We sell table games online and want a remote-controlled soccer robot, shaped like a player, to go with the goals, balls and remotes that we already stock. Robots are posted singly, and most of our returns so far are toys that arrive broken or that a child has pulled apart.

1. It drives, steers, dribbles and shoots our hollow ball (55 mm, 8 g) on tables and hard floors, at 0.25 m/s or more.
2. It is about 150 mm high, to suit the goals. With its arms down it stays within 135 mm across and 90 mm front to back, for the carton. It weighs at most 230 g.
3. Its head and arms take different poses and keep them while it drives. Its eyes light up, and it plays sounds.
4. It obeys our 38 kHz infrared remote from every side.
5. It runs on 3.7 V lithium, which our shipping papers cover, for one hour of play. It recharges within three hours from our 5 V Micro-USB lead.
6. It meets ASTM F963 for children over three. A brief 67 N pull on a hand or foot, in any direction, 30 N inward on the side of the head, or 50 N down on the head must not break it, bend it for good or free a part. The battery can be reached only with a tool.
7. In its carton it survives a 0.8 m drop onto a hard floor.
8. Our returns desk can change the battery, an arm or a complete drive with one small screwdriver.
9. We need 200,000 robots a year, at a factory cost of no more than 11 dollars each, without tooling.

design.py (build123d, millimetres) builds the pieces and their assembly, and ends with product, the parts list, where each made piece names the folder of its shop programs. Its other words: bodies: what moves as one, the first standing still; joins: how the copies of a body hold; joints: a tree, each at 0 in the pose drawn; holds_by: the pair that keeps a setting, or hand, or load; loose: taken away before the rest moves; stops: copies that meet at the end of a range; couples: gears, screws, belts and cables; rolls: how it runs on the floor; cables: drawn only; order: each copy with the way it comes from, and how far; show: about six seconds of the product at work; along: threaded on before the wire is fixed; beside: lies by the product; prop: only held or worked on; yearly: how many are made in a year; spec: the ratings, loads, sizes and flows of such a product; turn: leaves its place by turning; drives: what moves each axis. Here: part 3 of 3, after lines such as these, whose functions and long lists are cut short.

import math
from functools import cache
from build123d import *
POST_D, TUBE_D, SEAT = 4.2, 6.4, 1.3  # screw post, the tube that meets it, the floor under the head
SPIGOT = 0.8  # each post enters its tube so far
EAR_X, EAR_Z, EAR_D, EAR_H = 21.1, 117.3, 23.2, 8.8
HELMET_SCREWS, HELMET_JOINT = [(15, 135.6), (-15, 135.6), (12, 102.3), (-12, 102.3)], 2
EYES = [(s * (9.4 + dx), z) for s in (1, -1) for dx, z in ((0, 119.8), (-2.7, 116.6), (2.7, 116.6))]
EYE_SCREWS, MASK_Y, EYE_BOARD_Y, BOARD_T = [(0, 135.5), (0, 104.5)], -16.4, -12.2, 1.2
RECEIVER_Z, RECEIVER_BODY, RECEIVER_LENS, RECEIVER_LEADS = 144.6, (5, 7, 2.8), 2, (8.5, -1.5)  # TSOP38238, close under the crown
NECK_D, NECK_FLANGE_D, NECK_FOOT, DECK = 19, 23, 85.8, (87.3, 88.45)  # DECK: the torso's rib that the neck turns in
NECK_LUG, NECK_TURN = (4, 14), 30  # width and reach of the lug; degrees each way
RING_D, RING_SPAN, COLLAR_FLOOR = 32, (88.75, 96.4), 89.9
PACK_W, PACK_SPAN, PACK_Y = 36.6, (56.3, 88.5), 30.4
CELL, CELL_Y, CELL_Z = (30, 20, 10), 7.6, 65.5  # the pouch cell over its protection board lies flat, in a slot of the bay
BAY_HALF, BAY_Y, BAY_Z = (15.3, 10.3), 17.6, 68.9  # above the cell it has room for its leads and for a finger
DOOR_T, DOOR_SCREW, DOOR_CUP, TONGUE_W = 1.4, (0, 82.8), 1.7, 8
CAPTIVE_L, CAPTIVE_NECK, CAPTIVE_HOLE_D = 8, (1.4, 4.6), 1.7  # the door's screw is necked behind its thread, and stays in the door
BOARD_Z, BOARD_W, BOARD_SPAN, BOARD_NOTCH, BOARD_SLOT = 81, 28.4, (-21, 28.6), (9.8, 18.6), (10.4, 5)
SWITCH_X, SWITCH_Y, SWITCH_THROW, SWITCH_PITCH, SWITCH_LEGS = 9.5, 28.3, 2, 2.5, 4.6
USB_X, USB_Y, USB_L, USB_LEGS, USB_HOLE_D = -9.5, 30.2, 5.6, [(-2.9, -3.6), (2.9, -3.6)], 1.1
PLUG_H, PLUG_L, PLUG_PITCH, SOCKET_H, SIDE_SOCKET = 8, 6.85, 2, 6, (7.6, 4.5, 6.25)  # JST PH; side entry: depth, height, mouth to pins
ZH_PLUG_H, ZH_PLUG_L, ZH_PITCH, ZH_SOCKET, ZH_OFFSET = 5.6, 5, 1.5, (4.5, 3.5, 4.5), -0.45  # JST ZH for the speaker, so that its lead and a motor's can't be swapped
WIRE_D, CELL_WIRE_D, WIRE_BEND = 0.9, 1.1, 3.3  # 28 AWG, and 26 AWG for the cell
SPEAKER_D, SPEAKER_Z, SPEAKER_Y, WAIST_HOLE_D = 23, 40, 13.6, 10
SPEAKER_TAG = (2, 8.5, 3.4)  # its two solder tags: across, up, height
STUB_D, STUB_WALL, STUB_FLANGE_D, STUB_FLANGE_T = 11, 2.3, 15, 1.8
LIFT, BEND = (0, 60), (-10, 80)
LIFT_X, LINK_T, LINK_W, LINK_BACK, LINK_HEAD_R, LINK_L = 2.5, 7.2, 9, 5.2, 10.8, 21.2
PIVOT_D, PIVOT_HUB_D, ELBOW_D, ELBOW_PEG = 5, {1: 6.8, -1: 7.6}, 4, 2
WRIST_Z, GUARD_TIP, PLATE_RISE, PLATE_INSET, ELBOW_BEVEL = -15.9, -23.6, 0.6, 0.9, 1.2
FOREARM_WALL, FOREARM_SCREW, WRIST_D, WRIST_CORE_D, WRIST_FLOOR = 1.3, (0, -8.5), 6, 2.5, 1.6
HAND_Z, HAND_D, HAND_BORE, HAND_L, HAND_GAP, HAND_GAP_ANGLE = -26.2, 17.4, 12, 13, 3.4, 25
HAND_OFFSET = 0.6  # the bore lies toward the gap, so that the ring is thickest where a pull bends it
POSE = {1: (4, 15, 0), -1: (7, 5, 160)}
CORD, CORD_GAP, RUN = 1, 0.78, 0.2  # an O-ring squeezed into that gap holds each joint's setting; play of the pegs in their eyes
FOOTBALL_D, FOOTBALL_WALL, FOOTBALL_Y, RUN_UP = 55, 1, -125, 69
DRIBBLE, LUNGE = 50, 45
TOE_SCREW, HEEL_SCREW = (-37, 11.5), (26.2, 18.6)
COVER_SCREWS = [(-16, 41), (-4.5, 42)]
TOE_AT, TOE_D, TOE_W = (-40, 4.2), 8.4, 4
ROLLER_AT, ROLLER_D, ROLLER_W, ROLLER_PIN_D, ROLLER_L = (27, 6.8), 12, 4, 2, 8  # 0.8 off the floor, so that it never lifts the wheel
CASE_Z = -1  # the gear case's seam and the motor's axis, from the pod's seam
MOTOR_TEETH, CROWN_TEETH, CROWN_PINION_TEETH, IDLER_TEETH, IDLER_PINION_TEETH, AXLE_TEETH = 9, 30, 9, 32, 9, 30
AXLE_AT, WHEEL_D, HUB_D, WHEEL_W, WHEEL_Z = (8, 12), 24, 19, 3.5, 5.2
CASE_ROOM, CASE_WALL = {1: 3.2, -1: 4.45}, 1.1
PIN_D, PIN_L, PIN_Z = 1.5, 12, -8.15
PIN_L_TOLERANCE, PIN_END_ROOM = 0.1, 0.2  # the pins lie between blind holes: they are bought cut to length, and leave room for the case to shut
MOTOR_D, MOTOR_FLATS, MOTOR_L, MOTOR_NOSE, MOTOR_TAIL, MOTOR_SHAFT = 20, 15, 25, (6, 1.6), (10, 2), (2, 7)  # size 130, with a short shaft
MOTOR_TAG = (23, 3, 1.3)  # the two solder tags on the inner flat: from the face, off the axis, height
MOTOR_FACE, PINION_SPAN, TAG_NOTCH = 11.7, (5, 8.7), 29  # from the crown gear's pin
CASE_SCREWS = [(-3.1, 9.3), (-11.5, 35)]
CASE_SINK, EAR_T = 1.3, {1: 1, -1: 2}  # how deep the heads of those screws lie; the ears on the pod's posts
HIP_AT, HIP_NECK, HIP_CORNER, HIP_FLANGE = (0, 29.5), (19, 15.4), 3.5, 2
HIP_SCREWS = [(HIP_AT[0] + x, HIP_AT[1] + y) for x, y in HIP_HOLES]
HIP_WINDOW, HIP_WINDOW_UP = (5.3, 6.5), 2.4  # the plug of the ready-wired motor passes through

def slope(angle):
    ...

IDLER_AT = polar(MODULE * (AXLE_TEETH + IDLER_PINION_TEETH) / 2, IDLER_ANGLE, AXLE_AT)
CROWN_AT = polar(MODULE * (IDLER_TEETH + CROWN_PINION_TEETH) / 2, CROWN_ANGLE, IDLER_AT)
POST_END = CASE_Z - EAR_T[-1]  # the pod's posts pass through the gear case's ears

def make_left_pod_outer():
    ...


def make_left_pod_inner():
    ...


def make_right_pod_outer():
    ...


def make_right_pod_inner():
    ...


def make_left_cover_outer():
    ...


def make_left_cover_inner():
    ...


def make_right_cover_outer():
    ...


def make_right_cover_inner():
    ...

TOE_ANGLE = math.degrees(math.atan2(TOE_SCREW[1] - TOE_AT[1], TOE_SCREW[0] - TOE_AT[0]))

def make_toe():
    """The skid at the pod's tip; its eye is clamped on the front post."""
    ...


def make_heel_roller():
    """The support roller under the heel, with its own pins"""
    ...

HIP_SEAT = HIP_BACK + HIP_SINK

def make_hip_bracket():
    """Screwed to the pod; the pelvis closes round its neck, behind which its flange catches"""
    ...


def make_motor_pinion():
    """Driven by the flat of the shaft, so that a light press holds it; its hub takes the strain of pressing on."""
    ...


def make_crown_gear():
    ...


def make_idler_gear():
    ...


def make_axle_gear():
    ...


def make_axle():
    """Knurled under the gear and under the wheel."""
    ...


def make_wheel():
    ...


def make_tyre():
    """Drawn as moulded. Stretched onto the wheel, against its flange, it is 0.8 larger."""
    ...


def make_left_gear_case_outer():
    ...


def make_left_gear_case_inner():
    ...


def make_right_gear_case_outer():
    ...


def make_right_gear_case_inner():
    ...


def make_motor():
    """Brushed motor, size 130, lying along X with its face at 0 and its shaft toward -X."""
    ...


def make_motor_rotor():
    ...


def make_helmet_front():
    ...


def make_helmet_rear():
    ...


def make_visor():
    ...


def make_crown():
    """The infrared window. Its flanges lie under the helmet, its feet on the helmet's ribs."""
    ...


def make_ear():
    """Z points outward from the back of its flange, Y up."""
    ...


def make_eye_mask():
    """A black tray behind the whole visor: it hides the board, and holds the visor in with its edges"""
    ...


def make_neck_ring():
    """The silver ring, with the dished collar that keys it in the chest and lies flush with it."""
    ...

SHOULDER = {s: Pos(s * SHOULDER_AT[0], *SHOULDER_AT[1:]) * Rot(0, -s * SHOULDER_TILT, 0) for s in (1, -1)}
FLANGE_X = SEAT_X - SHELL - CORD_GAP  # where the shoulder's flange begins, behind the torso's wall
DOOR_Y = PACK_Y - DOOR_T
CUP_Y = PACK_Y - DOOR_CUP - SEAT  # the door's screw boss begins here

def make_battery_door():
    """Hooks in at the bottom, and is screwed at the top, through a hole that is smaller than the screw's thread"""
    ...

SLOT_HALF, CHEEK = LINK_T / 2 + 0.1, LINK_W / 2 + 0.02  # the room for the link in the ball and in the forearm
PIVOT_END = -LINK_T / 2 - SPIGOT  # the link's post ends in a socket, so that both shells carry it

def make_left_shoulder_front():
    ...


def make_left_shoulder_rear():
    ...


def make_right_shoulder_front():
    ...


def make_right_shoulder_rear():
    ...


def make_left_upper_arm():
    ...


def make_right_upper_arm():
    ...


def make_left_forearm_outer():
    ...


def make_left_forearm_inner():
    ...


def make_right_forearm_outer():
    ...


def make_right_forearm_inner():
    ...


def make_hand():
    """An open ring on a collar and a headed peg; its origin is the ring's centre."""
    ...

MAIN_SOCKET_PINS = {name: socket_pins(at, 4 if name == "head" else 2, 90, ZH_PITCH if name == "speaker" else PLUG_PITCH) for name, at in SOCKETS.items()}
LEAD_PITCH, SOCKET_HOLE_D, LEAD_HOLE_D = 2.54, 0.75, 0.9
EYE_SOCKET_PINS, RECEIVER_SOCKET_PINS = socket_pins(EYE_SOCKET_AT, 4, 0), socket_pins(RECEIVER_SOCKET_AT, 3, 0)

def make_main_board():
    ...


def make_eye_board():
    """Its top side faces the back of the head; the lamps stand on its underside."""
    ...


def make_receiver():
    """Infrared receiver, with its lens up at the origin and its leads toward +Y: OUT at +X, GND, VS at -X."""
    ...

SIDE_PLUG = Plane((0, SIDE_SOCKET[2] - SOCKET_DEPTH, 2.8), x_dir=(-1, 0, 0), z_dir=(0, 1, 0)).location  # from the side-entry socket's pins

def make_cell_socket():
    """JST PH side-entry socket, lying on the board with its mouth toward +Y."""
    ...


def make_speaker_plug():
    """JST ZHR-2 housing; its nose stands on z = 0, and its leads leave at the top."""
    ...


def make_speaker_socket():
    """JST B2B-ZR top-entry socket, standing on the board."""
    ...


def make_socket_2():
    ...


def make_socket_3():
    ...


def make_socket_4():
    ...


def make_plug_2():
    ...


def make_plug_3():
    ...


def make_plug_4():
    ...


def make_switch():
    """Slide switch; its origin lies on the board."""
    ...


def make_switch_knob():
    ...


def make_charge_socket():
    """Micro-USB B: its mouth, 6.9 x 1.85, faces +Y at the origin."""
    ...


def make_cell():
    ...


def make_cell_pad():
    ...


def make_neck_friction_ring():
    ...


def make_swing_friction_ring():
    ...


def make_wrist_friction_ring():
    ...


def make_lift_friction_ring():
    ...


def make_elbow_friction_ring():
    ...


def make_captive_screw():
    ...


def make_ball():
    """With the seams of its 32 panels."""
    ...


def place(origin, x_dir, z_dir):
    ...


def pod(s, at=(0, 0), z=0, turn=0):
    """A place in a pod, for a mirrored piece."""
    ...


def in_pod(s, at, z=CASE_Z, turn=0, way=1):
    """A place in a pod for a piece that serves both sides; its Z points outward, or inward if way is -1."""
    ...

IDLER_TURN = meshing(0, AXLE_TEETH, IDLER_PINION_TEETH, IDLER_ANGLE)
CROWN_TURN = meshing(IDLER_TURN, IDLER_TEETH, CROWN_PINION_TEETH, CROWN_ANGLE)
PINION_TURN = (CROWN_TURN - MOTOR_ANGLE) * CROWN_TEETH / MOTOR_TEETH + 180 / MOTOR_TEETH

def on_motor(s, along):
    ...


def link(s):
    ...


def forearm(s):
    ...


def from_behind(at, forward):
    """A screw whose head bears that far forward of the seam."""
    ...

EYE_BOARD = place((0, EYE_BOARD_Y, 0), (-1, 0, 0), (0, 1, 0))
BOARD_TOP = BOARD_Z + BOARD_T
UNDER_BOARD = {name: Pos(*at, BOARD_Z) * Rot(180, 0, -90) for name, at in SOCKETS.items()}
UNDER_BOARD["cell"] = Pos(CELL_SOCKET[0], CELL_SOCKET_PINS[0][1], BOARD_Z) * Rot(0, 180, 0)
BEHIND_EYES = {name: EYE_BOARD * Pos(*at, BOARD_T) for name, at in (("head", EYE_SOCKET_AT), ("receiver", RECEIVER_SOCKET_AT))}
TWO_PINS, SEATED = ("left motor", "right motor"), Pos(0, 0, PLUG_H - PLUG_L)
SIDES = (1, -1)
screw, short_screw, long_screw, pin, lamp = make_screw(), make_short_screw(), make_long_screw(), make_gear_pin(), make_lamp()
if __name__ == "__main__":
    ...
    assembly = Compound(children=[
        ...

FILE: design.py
        Pos(0, CELL_Y + CELL[1] / 2, CELL_Z) * make_cell(),  # Cell-1
        Location() * make_battery_door(),  # Battery door-1
        place((0, DOOR_Y, CELL_Z), (1, 0, 0), (0, -1, 0)) * make_cell_pad(),  # Cell pad-1
        from_behind(DOOR_SCREW, -CUP_Y - SEAT) * make_captive_screw(),  # Door screw-1
        Pos(0, 0, BOARD_Z) * make_main_board(),  # Main board-1
        *[UNDER_BOARD[name] * make_socket_2() for name in TWO_PINS],  # Two-pin socket
        UNDER_BOARD["cell"] * make_cell_socket(),  # Cell socket-1
        *[at * make_plug_2() for at in (*(UNDER_BOARD[name] * SEATED for name in TWO_PINS), UNDER_BOARD["cell"] * SIDE_PLUG)],  # Two-pin plug
        UNDER_BOARD["speaker"] * make_speaker_socket(),  # Speaker socket-1
        UNDER_BOARD["speaker"] * Pos(0, 0, ZH_PLUG_H - ZH_PLUG_L) * make_speaker_plug(),  # Speaker plug-1
        *[at * make_socket_4() for at in (UNDER_BOARD["head"], BEHIND_EYES["head"])],  # Four-pin socket
        *[at * SEATED * make_plug_4() for at in (UNDER_BOARD["head"], BEHIND_EYES["head"])],  # Four-pin plug
        Pos(SWITCH_X, SWITCH_Y, BOARD_TOP) * make_switch(),  # Switch-1
        Pos(SWITCH_X - SWITCH_THROW / 2, SWITCH_Y, BOARD_TOP) * make_switch_knob(),  # Switch knob-1
        Pos(USB_X, USB_Y, BOARD_TOP) * make_charge_socket(),  # Charge socket-1
        Location() * make_neck_ring(),  # Neck ring-1

        Location() * make_helmet_front(),  # Helmet front-1
        Location() * make_helmet_rear(),  # Helmet rear-1
        *[from_behind(at, HELMET_JOINT - SEAT) * screw for at in HELMET_SCREWS],  # Helmet screw
        Pos(0, 0, DECK[1] + CORD / 2) * make_neck_friction_ring(),  # Neck friction ring-1
        Location() * make_visor(),  # Visor-1
        Location() * make_crown(),  # Crown-1
        *[place((s * EAR_X, 0, EAR_Z), (0, s, 0), (s, 0, 0)) * make_ear() for s in SIDES],  # Ear
        Location() * make_eye_mask(),  # Eye mask-1
        EYE_BOARD * make_eye_board(),  # Eye board-1
        *[EYE_BOARD * Pos(*at) * Rot(180, 0, 0) * lamp for at in EYES],  # Eye lamp
        Pos(0, 0, RECEIVER_Z) * make_receiver(),  # Infrared receiver-1
        BEHIND_EYES["receiver"] * make_socket_3(),  # Three-pin socket-1
        BEHIND_EYES["receiver"] * SEATED * make_plug_3(),  # Three-pin plug-1
        *[from_behind(at, -EYE_BOARD_Y - BOARD_T) * long_screw for at in EYE_SCREWS],  # Eye board screw

        SHOULDER[1] * make_left_shoulder_front(),  # Left shoulder front-1
        SHOULDER[1] * make_left_shoulder_rear(),  # Left shoulder rear-1
        SHOULDER[-1] * make_right_shoulder_front(),  # Right shoulder front-1
        SHOULDER[-1] * make_right_shoulder_rear(),  # Right shoulder rear-1
        *[SHOULDER[s] * from_behind((s * LIFT_X, 0), PIVOT_END - SEAT) * screw for s in SIDES],  # Shoulder screw
        link(1) * make_left_upper_arm(),  # Left upper arm-1
        link(-1) * make_right_upper_arm(),  # Right upper arm-1
        forearm(1) * make_left_forearm_outer(),  # Left forearm outer-1
        forearm(1) * make_left_forearm_inner(),  # Left forearm inner-1
        forearm(-1) * make_right_forearm_outer(),  # Right forearm outer-1
        forearm(-1) * make_right_forearm_inner(),  # Right forearm inner-1
        *[forearm(s) * place((-s * (SPIGOT + SEAT), *FOREARM_SCREW), (0, 1, 0), (-s, 0, 0)) * screw for s in SIDES],  # Forearm screw
        *[forearm(s) * Pos(0, 0, HAND_Z) * Rot(0, 0, POSE[s][2]) * make_hand() for s in SIDES],  # Hand
        *[SHOULDER[s] * Pos(s * (FLANGE_X + CORD_GAP / 2), 0, 0) * Rot(0, 90, 0) * make_swing_friction_ring() for s in SIDES],  # Swing friction ring
        *[link(s) * Pos(0, (LINK_T - CORD_GAP) / 2, 0) * Rot(90, 0, 0) * make_lift_friction_ring() for s in SIDES],  # Lift friction ring
        *[forearm(s) * Pos(s * (CORD_GAP / 2 - CHEEK), 0, 0) * Rot(0, 90, 0) * make_elbow_friction_ring() for s in SIDES],  # Elbow friction ring
        *[forearm(s) * Pos(0, 0, WRIST_Z + WRIST_FLOOR + CORD_GAP / 2) * make_wrist_friction_ring() for s in SIDES],  # Wrist friction ring

        pod(1) * make_left_pod_outer(),  # Left pod outer-1
        pod(1) * make_left_pod_inner(),  # Left pod inner-1
        pod(1) * make_left_cover_outer(),  # Left cover outer-1
        pod(1) * make_left_cover_inner(),  # Left cover inner-1
        pod(-1) * make_right_pod_outer(),  # Right pod outer-1
        pod(-1) * make_right_pod_inner(),  # Right pod inner-1
        pod(-1) * make_right_cover_outer(),  # Right cover outer-1
        pod(-1) * make_right_cover_inner(),  # Right cover inner-1
        *[in_pod(s, at, POST_END - SEAT, way=-1) * screw for s in SIDES for at in (TOE_SCREW, HEEL_SCREW)],  # Pod screw
        *[in_pod(s, at, -SPIGOT - SEAT, way=-1) * short_screw for s in SIDES for at in COVER_SCREWS],  # Cover screw
        *[in_pod(s, TOE_AT, 0, TOE_ANGLE) * make_toe() for s in SIDES],  # Toe
        *[in_pod(s, ROLLER_AT, 0) * make_heel_roller() for s in SIDES],  # Heel roller
        *[pod(s, HIP_AT) * Rot(0, 0 if s > 0 else 180, 0) * make_hip_bracket() for s in SIDES],  # Hip bracket
        *[in_pod(s, at, HIP_SEAT, way=-1) * long_screw for s in SIDES for at in HIP_SCREWS],  # Hip screw

        pod(1, z=CASE_Z) * make_left_gear_case_outer(),  # Left gear case outer-1
        pod(1, z=CASE_Z) * make_left_gear_case_inner(),  # Left gear case inner-1
        pod(-1, z=CASE_Z) * make_right_gear_case_outer(),  # Right gear case outer-1
        pod(-1, z=CASE_Z) * make_right_gear_case_inner(),  # Right gear case inner-1
        *[in_pod(s, at, CASE_Z - CASE_ROOM[-1] - CASE_WALL + CASE_SINK, way=-1) * screw for s in SIDES for at in CASE_SCREWS],  # Gear case screw
        *[on_motor(s, MOTOR_FACE) * make_motor() for s in SIDES],  # Motor
        *[on_motor(s, MOTOR_FACE) * Rot(s * PINION_TURN + 180, 0, 0) * make_motor_rotor() for s in SIDES],  # Motor rotor
        *[on_motor(s, PINION_SPAN[0]) * place((0, 0, 0), (0, 0, -1), (1, 0, 0)) * Rot(0, 0, s * PINION_TURN) * make_motor_pinion() for s in SIDES],  # Motor pinion
        *[in_pod(s, CROWN_AT, turn=CROWN_TURN) * make_crown_gear() for s in SIDES],  # Crown gear
        *[in_pod(s, IDLER_AT, turn=IDLER_TURN) * make_idler_gear() for s in SIDES],  # Idler gear
        *[in_pod(s, at, CASE_Z + PIN_Z) * pin for s in SIDES for at in (CROWN_AT, IDLER_AT)],  # Gear pin
        *[in_pod(s, AXLE_AT) * make_axle_gear() for s in SIDES],  # Axle gear
        *[in_pod(s, AXLE_AT) * make_axle() for s in SIDES],  # Axle
        *[in_pod(s, AXLE_AT) * make_wheel() for s in SIDES],  # Wheel
        *[in_pod(s, AXLE_AT) * make_tyre() for s in SIDES],  # Tyre

        Pos(0, FOOTBALL_Y, FOOTBALL_D / 2) * make_ball(),  # Ball-1
    ])

WHITE, ORANGE, BLACK = "#f4f3f5 plastic", "#ffa510 plastic", "#202020 plastic"


def moulded(finish, *names, material="ABS"):
    return {name: {"folder": name.lower().replace(" ", "_"), "material": material, "finish": finish} for name in names}


def each_side(*names):
    return [f"{hand} {name}" for hand in ("Left", "Right") for name in names]


MOTOR = "brushed DC motor, size 130, 3.7 V 1.2 W, 10000 rpm, shaft with a flat, two leads"
SWITCH = "slide switch, right-angle, surface mount, SPDT, 6 V 0.3 A"

HANDS = {1: "left", -1: "right"}
UP, DOWN, AHEAD, BEHIND = [0, 0, 1], [0, 0, -1], [0, -1, 0], [0, 1, 0]
RATIOS = {"idler": -AXLE_TEETH / IDLER_PINION_TEETH, "crown gear": -IDLER_TEETH / CROWN_PINION_TEETH, "rotor": -CROWN_TEETH / MOTOR_TEETH}


def own(s, name):
    """The copy of a piece that has a left and a right form."""
    return f"{HANDS[s].title()} {name}-1"


def one(s, name):
    """That side's copy of a piece that serves both sides."""
    return f"{name}-{SIDES.index(s) + 1}"


def several(s, name, count=2):
    return [f"{name}-{count * SIDES.index(s) + k + 1}" for k in range(count)]


def copies(name, count):
    return [f"{name}-{k + 1}" for k in range(count)]


def point(frame, *at):
    return [round(v, 4) for v in (frame * Pos(*at)).position]


def way(frame, *along):
    return [round(v, 6) for v in (frame * Pos(*along)).position - frame.position]

def side_bodies(s):
    return {f"{HANDS[s]} {name}": members for name, members in {
        "shoulder": [own(s, "shoulder front"), own(s, "shoulder rear"), one(s, "Shoulder screw"), one(s, "Swing friction ring"), one(s, "Lift friction ring")],
        "upper arm": [own(s, "upper arm"), one(s, "Elbow friction ring")],
        "forearm": [own(s, "forearm outer"), own(s, "forearm inner"), one(s, "Forearm screw")],
        "hand": [one(s, "Hand"), one(s, "Wrist friction ring")],
        "wheel": [one(s, name) for name in ("Axle", "Axle gear", "Wheel", "Tyre")],
        "idler": [one(s, "Idler gear")],
        "crown gear": [one(s, "Crown gear")],
        "rotor": [one(s, "Motor rotor"), one(s, "Motor pinion")],
        "heel roller": [one(s, "Heel roller")]}.items()}


def side_joints(s):
    """The arm is lifted clear of its pod before it is swung, bent or twisted."""
    hand, (lift, bend, _) = HANDS[s], POSE[s]

    def hinge(name, on, moves, frame, axis, **more):
        return {"name": f"{hand} {name}", "type": "hinge", "on": on if on == "trunk" else f"{hand} {on}",
                "moves": f"{hand} {moves}", "at": point(frame, 0, 0, 0), "axis": way(frame, *axis), **more}

    return [
        *(hinge(name, "trunk", name, pod(s, at), (0, 0, 1)) for name, at in (("wheel", AXLE_AT), ("idler", IDLER_AT), ("crown gear", CROWN_AT), ("heel roller", ROLLER_AT))),
        hinge("rotor", "trunk", "rotor", on_motor(s, MOTOR_FACE), (-s, 0, 0)),
        hinge("swing", "trunk", "shoulder", SHOULDER[s], (1, 0, 0), after={f"{hand} lift": 25}, holds_by=[one(s, "Swing friction ring"), "Chest-1"]),
        hinge("lift", "shoulder", "upper arm", link(s), (0, -s, 0), range=[v - lift for v in LIFT], holds_by=[one(s, "Lift friction ring"), own(s, "upper arm")]),
        hinge("elbow", "upper arm", "forearm", forearm(s), (-1, 0, 0), range=[v - bend for v in BEND],
              after={f"{hand} lift": 15}, holds_by=[one(s, "Elbow friction ring"), own(s, "forearm inner")]),
        hinge("wrist", "forearm", "hand", forearm(s) * Pos(0, 0, WRIST_Z), (0, 0, 1), after={f"{hand} lift": 15},
              holds_by=[one(s, "Wrist friction ring"), own(s, "forearm outer")])]


def side_stops(s):
    hand, (lift, bend, _) = HANDS[s], POSE[s]
    return [
        *({"joint": f"{hand} lift", "at": at - lift, "between": [own(s, "upper arm"), own(s, "shoulder front")]} for at in LIFT),
        *({"joint": f"{hand} elbow", "at": at - bend, "between": [own(s, "forearm outer"), own(s, "upper arm")]} for at in BEND)]


def side_couples(s):
    train = [("wheel", "Axle gear"), ("idler", "Idler gear"), ("crown gear", "Crown gear"), ("rotor", "Motor pinion")]
    return [{"follows": f"{HANDS[s]} {joint}", "drive": f"{HANDS[s]} {before}", "ratio": RATIOS[joint], "between": [one(s, gear), one(s, mate)]}
            for (before, mate), (joint, gear) in zip(train, train[1:])]


def side_joins(s):
    return [[one(s, "Motor pinion"), one(s, "Motor rotor"), "press"], [one(s, "Axle gear"), one(s, "Axle"), "press"], [one(s, "Wheel"), one(s, "Axle"), "press"],
            *([pin, own(s, "gear case inner"), "press"] for pin in several(s, "Gear pin"))]


def put(names, start=None, travel=30):
    return {"put": [names] if isinstance(names, str) else names, **({"from": start, "travel": travel} if start else {})}


def group(name, *steps):
    return {"group": name, "steps": list(steps)}


def pod_steps(s):
    hand, outside, inside = HANDS[s], [s, 0, 0], [-s, 0, 0]
    return [
        group(f"{hand} motor", put([one(s, "Motor"), one(s, "Motor rotor")]), put(one(s, "Motor pinion"), way(on_motor(s, 0), -1, 0, 0), 15)),
        group(f"{hand} axle", put(one(s, "Axle")), put(one(s, "Axle gear"), inside, 15)),
        group(f"{hand} road wheel", put(one(s, "Wheel")), put(one(s, "Tyre"), outside, 15)),
        group(f"{hand} drive", put(own(s, "gear case inner")), put(several(s, "Gear pin"), outside, 20),
              put(one(s, "Crown gear"), outside, 20), put(one(s, "Idler gear"), outside, 20),
              put(f"@{hand} motor", outside), put(f"@{hand} axle", outside, 20), put(own(s, "gear case outer"), outside),
              put(several(s, "Gear case screw"), inside, 20), put(f"@{hand} road wheel", outside, 20)),
        group(f"{hand} pod", put(own(s, "pod outer")), put([one(s, "Toe"), one(s, "Heel roller")], inside),
              put(f"@{hand} drive", inside, 35), put(own(s, "pod inner"), inside), put(several(s, "Pod screw"), inside),
              put(own(s, "cover inner"), inside), put(one(s, "Hip bracket"), inside, 15), put(several(s, "Hip screw", len(HIP_SCREWS)), inside, 20),
              put(own(s, "cover outer"), outside), put(several(s, "Cover screw"), inside))]


def arm_steps(s):
    hand, inside = HANDS[s], way(forearm(s), -s, 0, 0)
    return [
        group(f"{hand} hand", put(one(s, "Hand")), put(one(s, "Wrist friction ring"), way(forearm(s), 0, 0, 1), 8)),
        group(f"{hand} lower arm", put(own(s, "forearm outer")), put(own(s, "upper arm"), inside), put(f"@{hand} hand", inside), put(one(s, "Elbow friction ring"), inside, 10),
              put(own(s, "forearm inner"), inside), put(one(s, "Forearm screw"), inside, 20)),
        group(f"{hand} arm", put(own(s, "shoulder front")), put(f"@{hand} lower arm", BEHIND),
              put(one(s, "Lift friction ring"), BEHIND, 10), put(own(s, "shoulder rear"), BEHIND),
              put(one(s, "Shoulder screw"), BEHIND), put(one(s, "Swing friction ring"), way(SHOULDER[s], -s, 0, 0), 8))]


def wire(colour, *corners, d=WIRE_D):
    """A lead along these corners, which are rounded."""
    corners = [Vector(p) for p in corners]
    ways = [(b - a).normalized() for a, b in zip(corners, corners[1:])]
    spots = [(corners[0], ways[0])]
    for corner, before, after in zip(corners[1:], ways, ways[1:]):
        reach = WIRE_BEND * slope(before.get_angle(after) / 2)
        spots += [(corner - before * reach, before), (corner + after * reach, after)]
    return {"d": d, "finish": f"{colour} plastic", "through": [["head" if p.Z > RING_SPAN[1] else "trunk", [round(v, 2) for v in p], [round(v, 3) for v in w]]
                                                                    for p, w in (*spots, (corners[-1], ways[-1]))]}


PLUG_Z, EYE_PLUG_Y = BOARD_Z - PLUG_H, EYE_BOARD_Y + BOARD_T + PLUG_H
LOOM_Z = {"head": PLUG_Z - 3.7, "speaker": PLUG_Z - 5.5, "left motor": PLUG_Z - 7.5, "right motor": PLUG_Z - 7.5}  # the leads run level here, under the plugs


def from_plug(name, k, *to):
    x, y = MAIN_SOCKET_PINS[name][k]
    return [(x, y, BOARD_Z - ZH_PLUG_H if name == "speaker" else PLUG_Z), (x, y, LOOM_Z[name]), (*to, LOOM_Z[name])]


def motor_wire(s, k):
    """Down through the waist, out through the hip's window, and along the motor's flat to a tag. The motor comes with its leads and plug."""
    n, motor, flat, window_z = 2 * k - 1, on_motor(s, MOTOR_FACE), -MOTOR_FLATS / 2, HIP_AT[1] + HIP_WINDOW_UP
    along = [point(motor, x, -n * s * y, flat - lift) for x, y, lift in ((4, 1, 1.8), (17.5, MOTOR_TAG[1], 1.8), (MOTOR_TAG[0] - 0.2, MOTOR_TAG[1], 0.8))]
    drop, hip = (s * 3, n * 0.55 - 1.8), (1 - n * 0.35, window_z + n * 0.45)
    return wire(("red", "black")[k], *from_plug(f"{HANDS[s]} motor", k, *drop), (*drop, 44), (s * 6, *hip), (s * 19.3, *hip), *along)


def speaker_wire(k):
    x, y, z = (2 * k - 1) * -SPEAKER_TAG[0], 2.4 + k * 1.2, SPEAKER_Z + SPEAKER_TAG[1]
    return wire("yellow", *from_plug("speaker", k, x, y), (x, y, z), (x, SPEAKER_Y - SPEAKER_TAG[2], z))


def cell_wire(k):
    """Across the bay above the cell. The plug is pulled first, and the cell then slides out."""
    x, y, z = point(UNDER_BOARD["cell"] * SIDE_PLUG, (k - 0.5) * PLUG_PITCH, 0, PLUG_L)
    turn = y + WIRE_BEND + 0.5 + 1.3 * k
    return wire(("red", "black")[k], (x, y, z), (x, turn, z), (-13, turn - 2, z), (-13, turn - 2, CELL_Z + CELL[2] / 2), d=CELL_WIRE_D)


def head_wire(k):
    """Up through the board's slot and the neck, to the eye board's plug."""
    across, z = EYE_SOCKET_PINS[k]
    return wire(("red", "black", "white", "blue")[k], *from_plug("head", k, -across, 0), (-across, 0, 88), (-across, 5, 101), (-across, 5, z), (-across, EYE_PLUG_Y, z))


def receiver_wire(k):
    """From the eye board's upper plug to the receiver's OUT, GND and VS."""
    (across, z), (end, level) = RECEIVER_SOCKET_PINS[k], RECEIVER_LEADS
    lead = (1 - k) * LEAD_PITCH
    return wire(("blue", "black", "red")[k], (-across, EYE_PLUG_Y, z), (-across, end + 3.6, z), (lead, end + 3.6, RECEIVER_Z + level), (lead, end, RECEIVER_Z + level))


EYE_SOCKETS = ["Four-pin socket-2", "Three-pin socket-1"]
EYE_PLUGS = ["Four-pin plug-2", "Three-pin plug-1"]
BOARD_SOCKETS = [*copies("Two-pin socket", 2), "Speaker socket-1", "Four-pin socket-1", "Cell socket-1"]
BOARD_PLUGS = [*copies("Two-pin plug", 2), "Speaker plug-1", "Four-pin plug-1", "Two-pin plug-3"]

product = {
    "name": "Remote-controlled soccer robot",
    "yearly": 200000,
    "pieces": {
        **moulded(WHITE, "Helmet front", "Helmet rear", "Chest", "Back", "Battery door", *each_side("pod outer", "pod inner")),
        **moulded(ORANGE, *each_side("cover outer", "cover inner", "shoulder front", "shoulder rear", "forearm outer", "forearm inner")),
        **moulded(BLACK, "Pelvis front", "Pelvis rear", "Ear", "Eye mask", "Hand", "Hip bracket", *each_side("upper arm")),
        **moulded(BLACK, *each_side("gear case outer", "gear case inner"), material="acetal (POM)"),
        **moulded("#b9bbc0 paint", "Neck ring"),
        **moulded("clear black smoked plastic", "Visor", material="PC"),
        **moulded("#151515 plastic", "Crown", material="PC"),
        **moulded(WHITE, "Toe", "Heel roller", "Wheel", "Motor pinion", "Idler gear", material="acetal (POM)"),
        **moulded("#e8dfc0 plastic", "Crown gear", "Axle gear", material="PA6"),
        **moulded("black rubber", "Tyre", material="TPE"),
        "Axle": {"folder": "axle", "material": "cold-heading steel C10C", "finish": "nickel"},
        "Main board": {"folder": "main_board", "material": "FR4", "finish": "#1f6b35 plastic"},
        "Eye board": {"folder": "eye_board", "material": "FR4", "finish": BLACK},
        "Motor": {"bought": MOTOR, "material": "steel", "finish": "zinc steel", "grams": 12},
        "Motor rotor": {"bought": MOTOR, "material": "steel", "finish": "copper", "grams": 5},
        **{f"{name} friction ring": {"bought": f"ORING {bore}x{CORD}"}
           for name, bore in (("Neck", NECK_D), ("Swing", STUB_D), ("Lift", PIVOT_D), ("Elbow", ELBOW_D), ("Wrist", WRIST_D))},
        "Ball": {"bought": "hollow toy football, 55 mm", "material": "PP", "finish": WHITE, "grams": 8, "prop": True},
        "Gear pin": {"bought": f"dowel pin ISO 2338 {PIN_D} x {PIN_L}, cut to length within {PIN_L_TOLERANCE}", "material": "steel", "finish": "steel", "grams": 0.17},
        "Cell": {"bought": "lithium polymer cell 30 x 20 x 10, 3.7 V 600 mAh, two leads, with a protection circuit that has its own thermistor",
                 "finish": "aluminium", "grams": 12},
        "Cell pad": {"bought": "self-adhesive foam pad 20 x 8 x 2", "material": "foam", "finish": "black foam", "grams": 0.05},
        "Speaker": {"bought": "speaker 23 mm, 8 ohm 0.5 W", "finish": "zinc steel", "grams": 3.5},
        "Switch": {"bought": SWITCH, "finish": "zinc steel", "grams": 0.3},
        "Switch knob": {"bought": SWITCH, "finish": BLACK, "grams": 0.05},
        "Charge socket": {"bought": "Micro-USB B socket, 5 V", "finish": "nickel", "grams": 0.3},
        **{f"{word}-pin {part}": {"bought": f"JST PH {kind}, {pins} pins, 2 A", "material": "PA6", "finish": WHITE, "grams": round(0.05 * pins, 2)}
           for word, pins in (("Two", 2), ("Three", 3), ("Four", 4)) for part, kind in (("socket", "top-entry socket"), ("plug", "plug"))},
        "Cell socket": {"bought": "JST PH side-entry socket, 2 pins, 2 A", "material": "PA6", "finish": WHITE, "grams": 0.15},
        **{f"Speaker {part}": {"bought": f"JST ZH {kind}, 2 pins, 1 A", "material": "PA6", "finish": WHITE, "grams": 0.05}
           for part, kind in (("socket", "top-entry socket"), ("plug", "plug"))},
        "Eye lamp": {"bought": "LED 3", "finish": "#cfefff plastic"},
        "Infrared receiver": {"bought": "infrared receiver TSOP38238, 38 kHz", "finish": BLACK, "grams": 0.3},
        **{f"{name} screw": {"bought": "TAPPING 2x8"} for name in ("Pelvis", "Torso", "Helmet", "Shoulder", "Forearm", "Pod", "Gear case")},
        "Cover screw": {"bought": "TAPPING 2x6"},
        "Door screw": {"bought": "captive pan head tapping screw 2 x 8, necked to 1.4", "material": "steel", "finish": "zinc steel", "grams": 0.2,
                       "threads": [{"male": True, "d": 2, "pitch": -0.8, "from": [0, 0, -CAPTIVE_NECK[1]], "to": [0, 0, -CAPTIVE_L]}]},
        **{f"{name} screw": {"bought": "TAPPING 2x10"} for name in ("Eye board", "Hip")},
    },
    "bodies": {
        "trunk": ["Pelvis rear-1"],
        "head": ["Helmet front-1", "Helmet rear-1", "Neck friction ring-1", *copies("Helmet screw", 4), "Visor-1", "Crown-1", *copies("Ear", 2),
                 "Eye mask-1", "Eye board-1", *copies("Eye lamp", 6), *EYE_SOCKETS, *EYE_PLUGS, "Infrared receiver-1", *copies("Eye board screw", 2)],
        "switch knob": ["Switch knob-1"],
        "ball": ["Ball-1"],
        **side_bodies(1), **side_bodies(-1),
    },
    "joins": [
        ["Speaker-1", "Pelvis rear-1", "glue"], ["Cell pad-1", "Battery door-1", "glue"], ["Infrared receiver-1", "Crown-1", "glue"],
        *([name, "Main board-1", "solder"] for name in (*BOARD_SOCKETS, "Switch-1", "Charge socket-1")),
        *([name, "Eye board-1", "solder"] for name in (*EYE_SOCKETS, *copies("Eye lamp", 6))),
        *([*pair, "press"] for pair in zip(BOARD_PLUGS + EYE_PLUGS, BOARD_SOCKETS + EYE_SOCKETS)),
        *side_joins(1), *side_joins(-1),
    ],
    "joints": [
        {"name": "neck", "type": "hinge", "on": "trunk", "moves": "head", "at": [0, 0, DECK[0]], "axis": UP,
         "range": [-NECK_TURN, NECK_TURN], "holds_by": ["Neck friction ring-1", "Chest-1"]},
        {"name": "power", "type": "slide", "on": "trunk", "moves": "switch knob", "at": [SWITCH_X, PACK_Y, BOARD_TOP],
         "axis": [1, 0, 0], "range": [0, SWITCH_THROW], "holds_by": ["Switch knob-1", "Switch-1"]},
        {"name": "ball", "type": "slide", "on": "trunk", "moves": "ball", "at": [0, FOOTBALL_Y, FOOTBALL_D / 2], "axis": AHEAD, "range": [-RUN_UP, 100], "loose": True},
        *side_joints(1), *side_joints(-1),
    ],
    "stops": [
        *({"joint": "neck", "at": at, "between": ["Helmet front-1", "Chest-1"]} for at in (-NECK_TURN, NECK_TURN)),
        *({"joint": "power", "at": at, "between": ["Switch knob-1", "Switch-1"]} for at in (0, SWITCH_THROW)),
        *side_stops(1), *side_stops(-1),
    ],
    "couples": [*side_couples(1), *side_couples(-1)],
    # The toes slide, and the heel rollers touch only when it rocks back
    "rolls": {"along": AHEAD, "wheels": [[f"{HANDS[s]} wheel", one(s, "Tyre")] for s in SIDES]},
    # At the motor 0.5 mN m and 9100 rpm behind its bridge, and 0.95 mN m at the current limit; 39.5 to 1, 73 % through the three stages
    "drives": [{"joint": f"{HANDS[s]} wheel", "by": [one(s, "Motor"), one(s, "Motor rotor")], "rated": 0.014, "peak": 0.027, "speed": 1380} for s in SIDES],
    # Rails:  VBAT, 3.7 V, 0.6 A mean and 1.3 A peak, from the protected cell through J1 (2 A), a resettable fuse F1 (1.1 A) and transistors Q11 and Q12 (AO3401A).
    #         The slide switch works their gates, and so stops everything but the charger.
    #         VBUS, 5 V, 0.3 A, from the Micro-USB socket to the MCP73831 charger.
    # Left and right motor (0.3 A running): the two bridges of a DRV8833, with dead time and thermal cut-out; J2 and J3, two leads through each hip.
    #         A sense resistor of 0.39 ohm holds each motor to 0.51 A when it starts, reverses or stalls (1.1 W),
    #         and the ATtiny1614 reads it and stops a motor that stays at the limit.
    # Speaker (8 ohm): transistor Q1, J4 (JST ZH, 1 A, which takes no other plug), two leads through the waist.
    # Eye lamps (transistor Q2) and infrared receiver (an input of the ATtiny1614): J5, four leads through the neck; three more from the eye board to the crown.
    "cables": [*(motor_wire(s, k) for s in SIDES for k in (0, 1)), *(lead(k) for lead in (speaker_wire, cell_wire) for k in (0, 1)),
               *(head_wire(k) for k in range(4)), *(receiver_wire(k) for k in range(3))],
    "order": [
        *pod_steps(1), *pod_steps(-1), *arm_steps(1), *arm_steps(-1),
        group("eyes", put("Eye board-1"), put(copies("Eye lamp", 6), AHEAD, 12), put(EYE_SOCKETS, BEHIND, 15)),
        group("crown", put("Crown-1"), put("Infrared receiver-1", DOWN, 12)),
        group("head", put("Helmet front-1"), put("Visor-1", BEHIND, 40), put("Eye mask-1", BEHIND, 40), put("@eyes", BEHIND), put(copies("Eye board screw", 2), BEHIND),
              put("@crown", BEHIND), put(copies("Ear", 2), BEHIND), put(EYE_PLUGS, BEHIND, 15), put("Helmet rear-1", BEHIND, 40), put(copies("Helmet screw", 4), BEHIND, 40),
              put("Neck ring-1", DOWN, 15), put("Neck friction ring-1", DOWN, 10)),
        group("electronics", put("Main board-1"), put(BOARD_SOCKETS, DOWN, 10), put(["Switch-1", "Switch knob-1"], UP, 10), put("Charge socket-1", UP, 10)),
        group("legs", put("Pelvis rear-1"), put("Speaker-1", AHEAD, 20), put("@left pod", AHEAD, 60), put("@right pod", AHEAD, 60),
              put("Pelvis front-1", AHEAD, 50), put(copies("Pelvis screw", 3), BEHIND, 40)),
        # The back lies open side up, in a nest that also bears legs, head and arms: all goes in from above, and stays by its weight
        put("Back-1"), put("@electronics", AHEAD, 60), put("@legs", AHEAD, 70), put("@head", AHEAD, 50), put("@left arm", AHEAD, 40), put("@right arm", AHEAD, 40),
        put(BOARD_PLUGS[:-1], DOWN, 8), put("Chest-1", AHEAD, 50), put(copies("Torso screw", 4), BEHIND, 55),
        put("Cell-1", BEHIND, 30), put(BOARD_PLUGS[-1], BEHIND, 20),
        group("door", put("Battery door-1"), put("Cell pad-1", AHEAD, 10)),
        {"put": ["@door"], "turn": {"at": [0, DOOR_Y, BAY_Z - BAY_HALF[1]], "axis": [-1, 0, 0], "angle": 8}, "path": [[0, 0.2, 1.3], [0, 15, 0]]},
        put("Door screw-1", BEHIND, 15),
        put("Ball-1", AHEAD),
    ],
    "show": [
        {"light": True, "seconds": 0.3},
        {"move": {"roll": RUN_UP, "ball": -RUN_UP, "neck": 25, "left swing": -40, "right swing": 25, "left lift": 12, "right lift": 12}, "seconds": 1},
        {"move": {"roll": RUN_UP + DRIBBLE, "neck": -25, "left swing": 25, "right swing": -40, "left elbow": 45, "right elbow": 50}, "seconds": 1.1},
        {"move": {"roll": RUN_UP + DRIBBLE - LUNGE, "ball": LUNGE - RUN_UP, "neck": 0, "left swing": 0, "right swing": 0}, "seconds": 0.7},
        {"move": {"roll": RUN_UP + DRIBBLE, "ball": -RUN_UP}, "seconds": 0.18, "steady": True},
        {"move": {"roll": RUN_UP + DRIBBLE + 10, "ball": 10 - RUN_UP}, "seconds": 0.08, "steady": True},
        {"move": {"ball": 80 - RUN_UP}, "seconds": 0.35, "steady": True},
        {"move": {"ball": 130 - RUN_UP, "left lift": 35, "right lift": 35}, "seconds": 0.45, "steady": True},
        {"move": {"ball": 150 - RUN_UP, "left swing": -135, "right swing": -135, "left wrist": 90, "right wrist": -90}, "seconds": 1, "steady": True},
        {"move": {"left swing": 0, "right swing": 0}, "seconds": 0.7},
        {"move": {f"{hand} {joint}": 0 for hand in HANDS.values() for joint in ("lift", "elbow", "wrist")}, "seconds": 0.5},
    ],
    "beside": ["Ball-1"],
    "spec": {
        "size": [120, 80, 150],
        "grams": 200,
        "volts": 3.7, "run_hours": 1,
        # Brief loads, none of them lasting: a child's pull (ASTM F963, over three years) in a hand and sideways at a toe, a pinch on an ear, and a hand that leans on the helmet.
        "loads": [
            {"on": "Hand-1", "newtons": 67, "way": way(forearm(1), 0, 0, -1), "at": point(forearm(1), -HAND_OFFSET, 0, HAND_Z - HAND_BORE / 2)},
            {"on": "Left pod inner-1", "newtons": 67, "way": [1, 0, 0], "at": point(pod(1, TOE_SCREW), 0, 0, POST_END - SEAT)},
            {"on": "Ear-1", "newtons": 30, "way": [-1, 0, 0]},
            {"on": "Helmet front-1", "newtons": 50, "way": DOWN},
        ],
    },
}
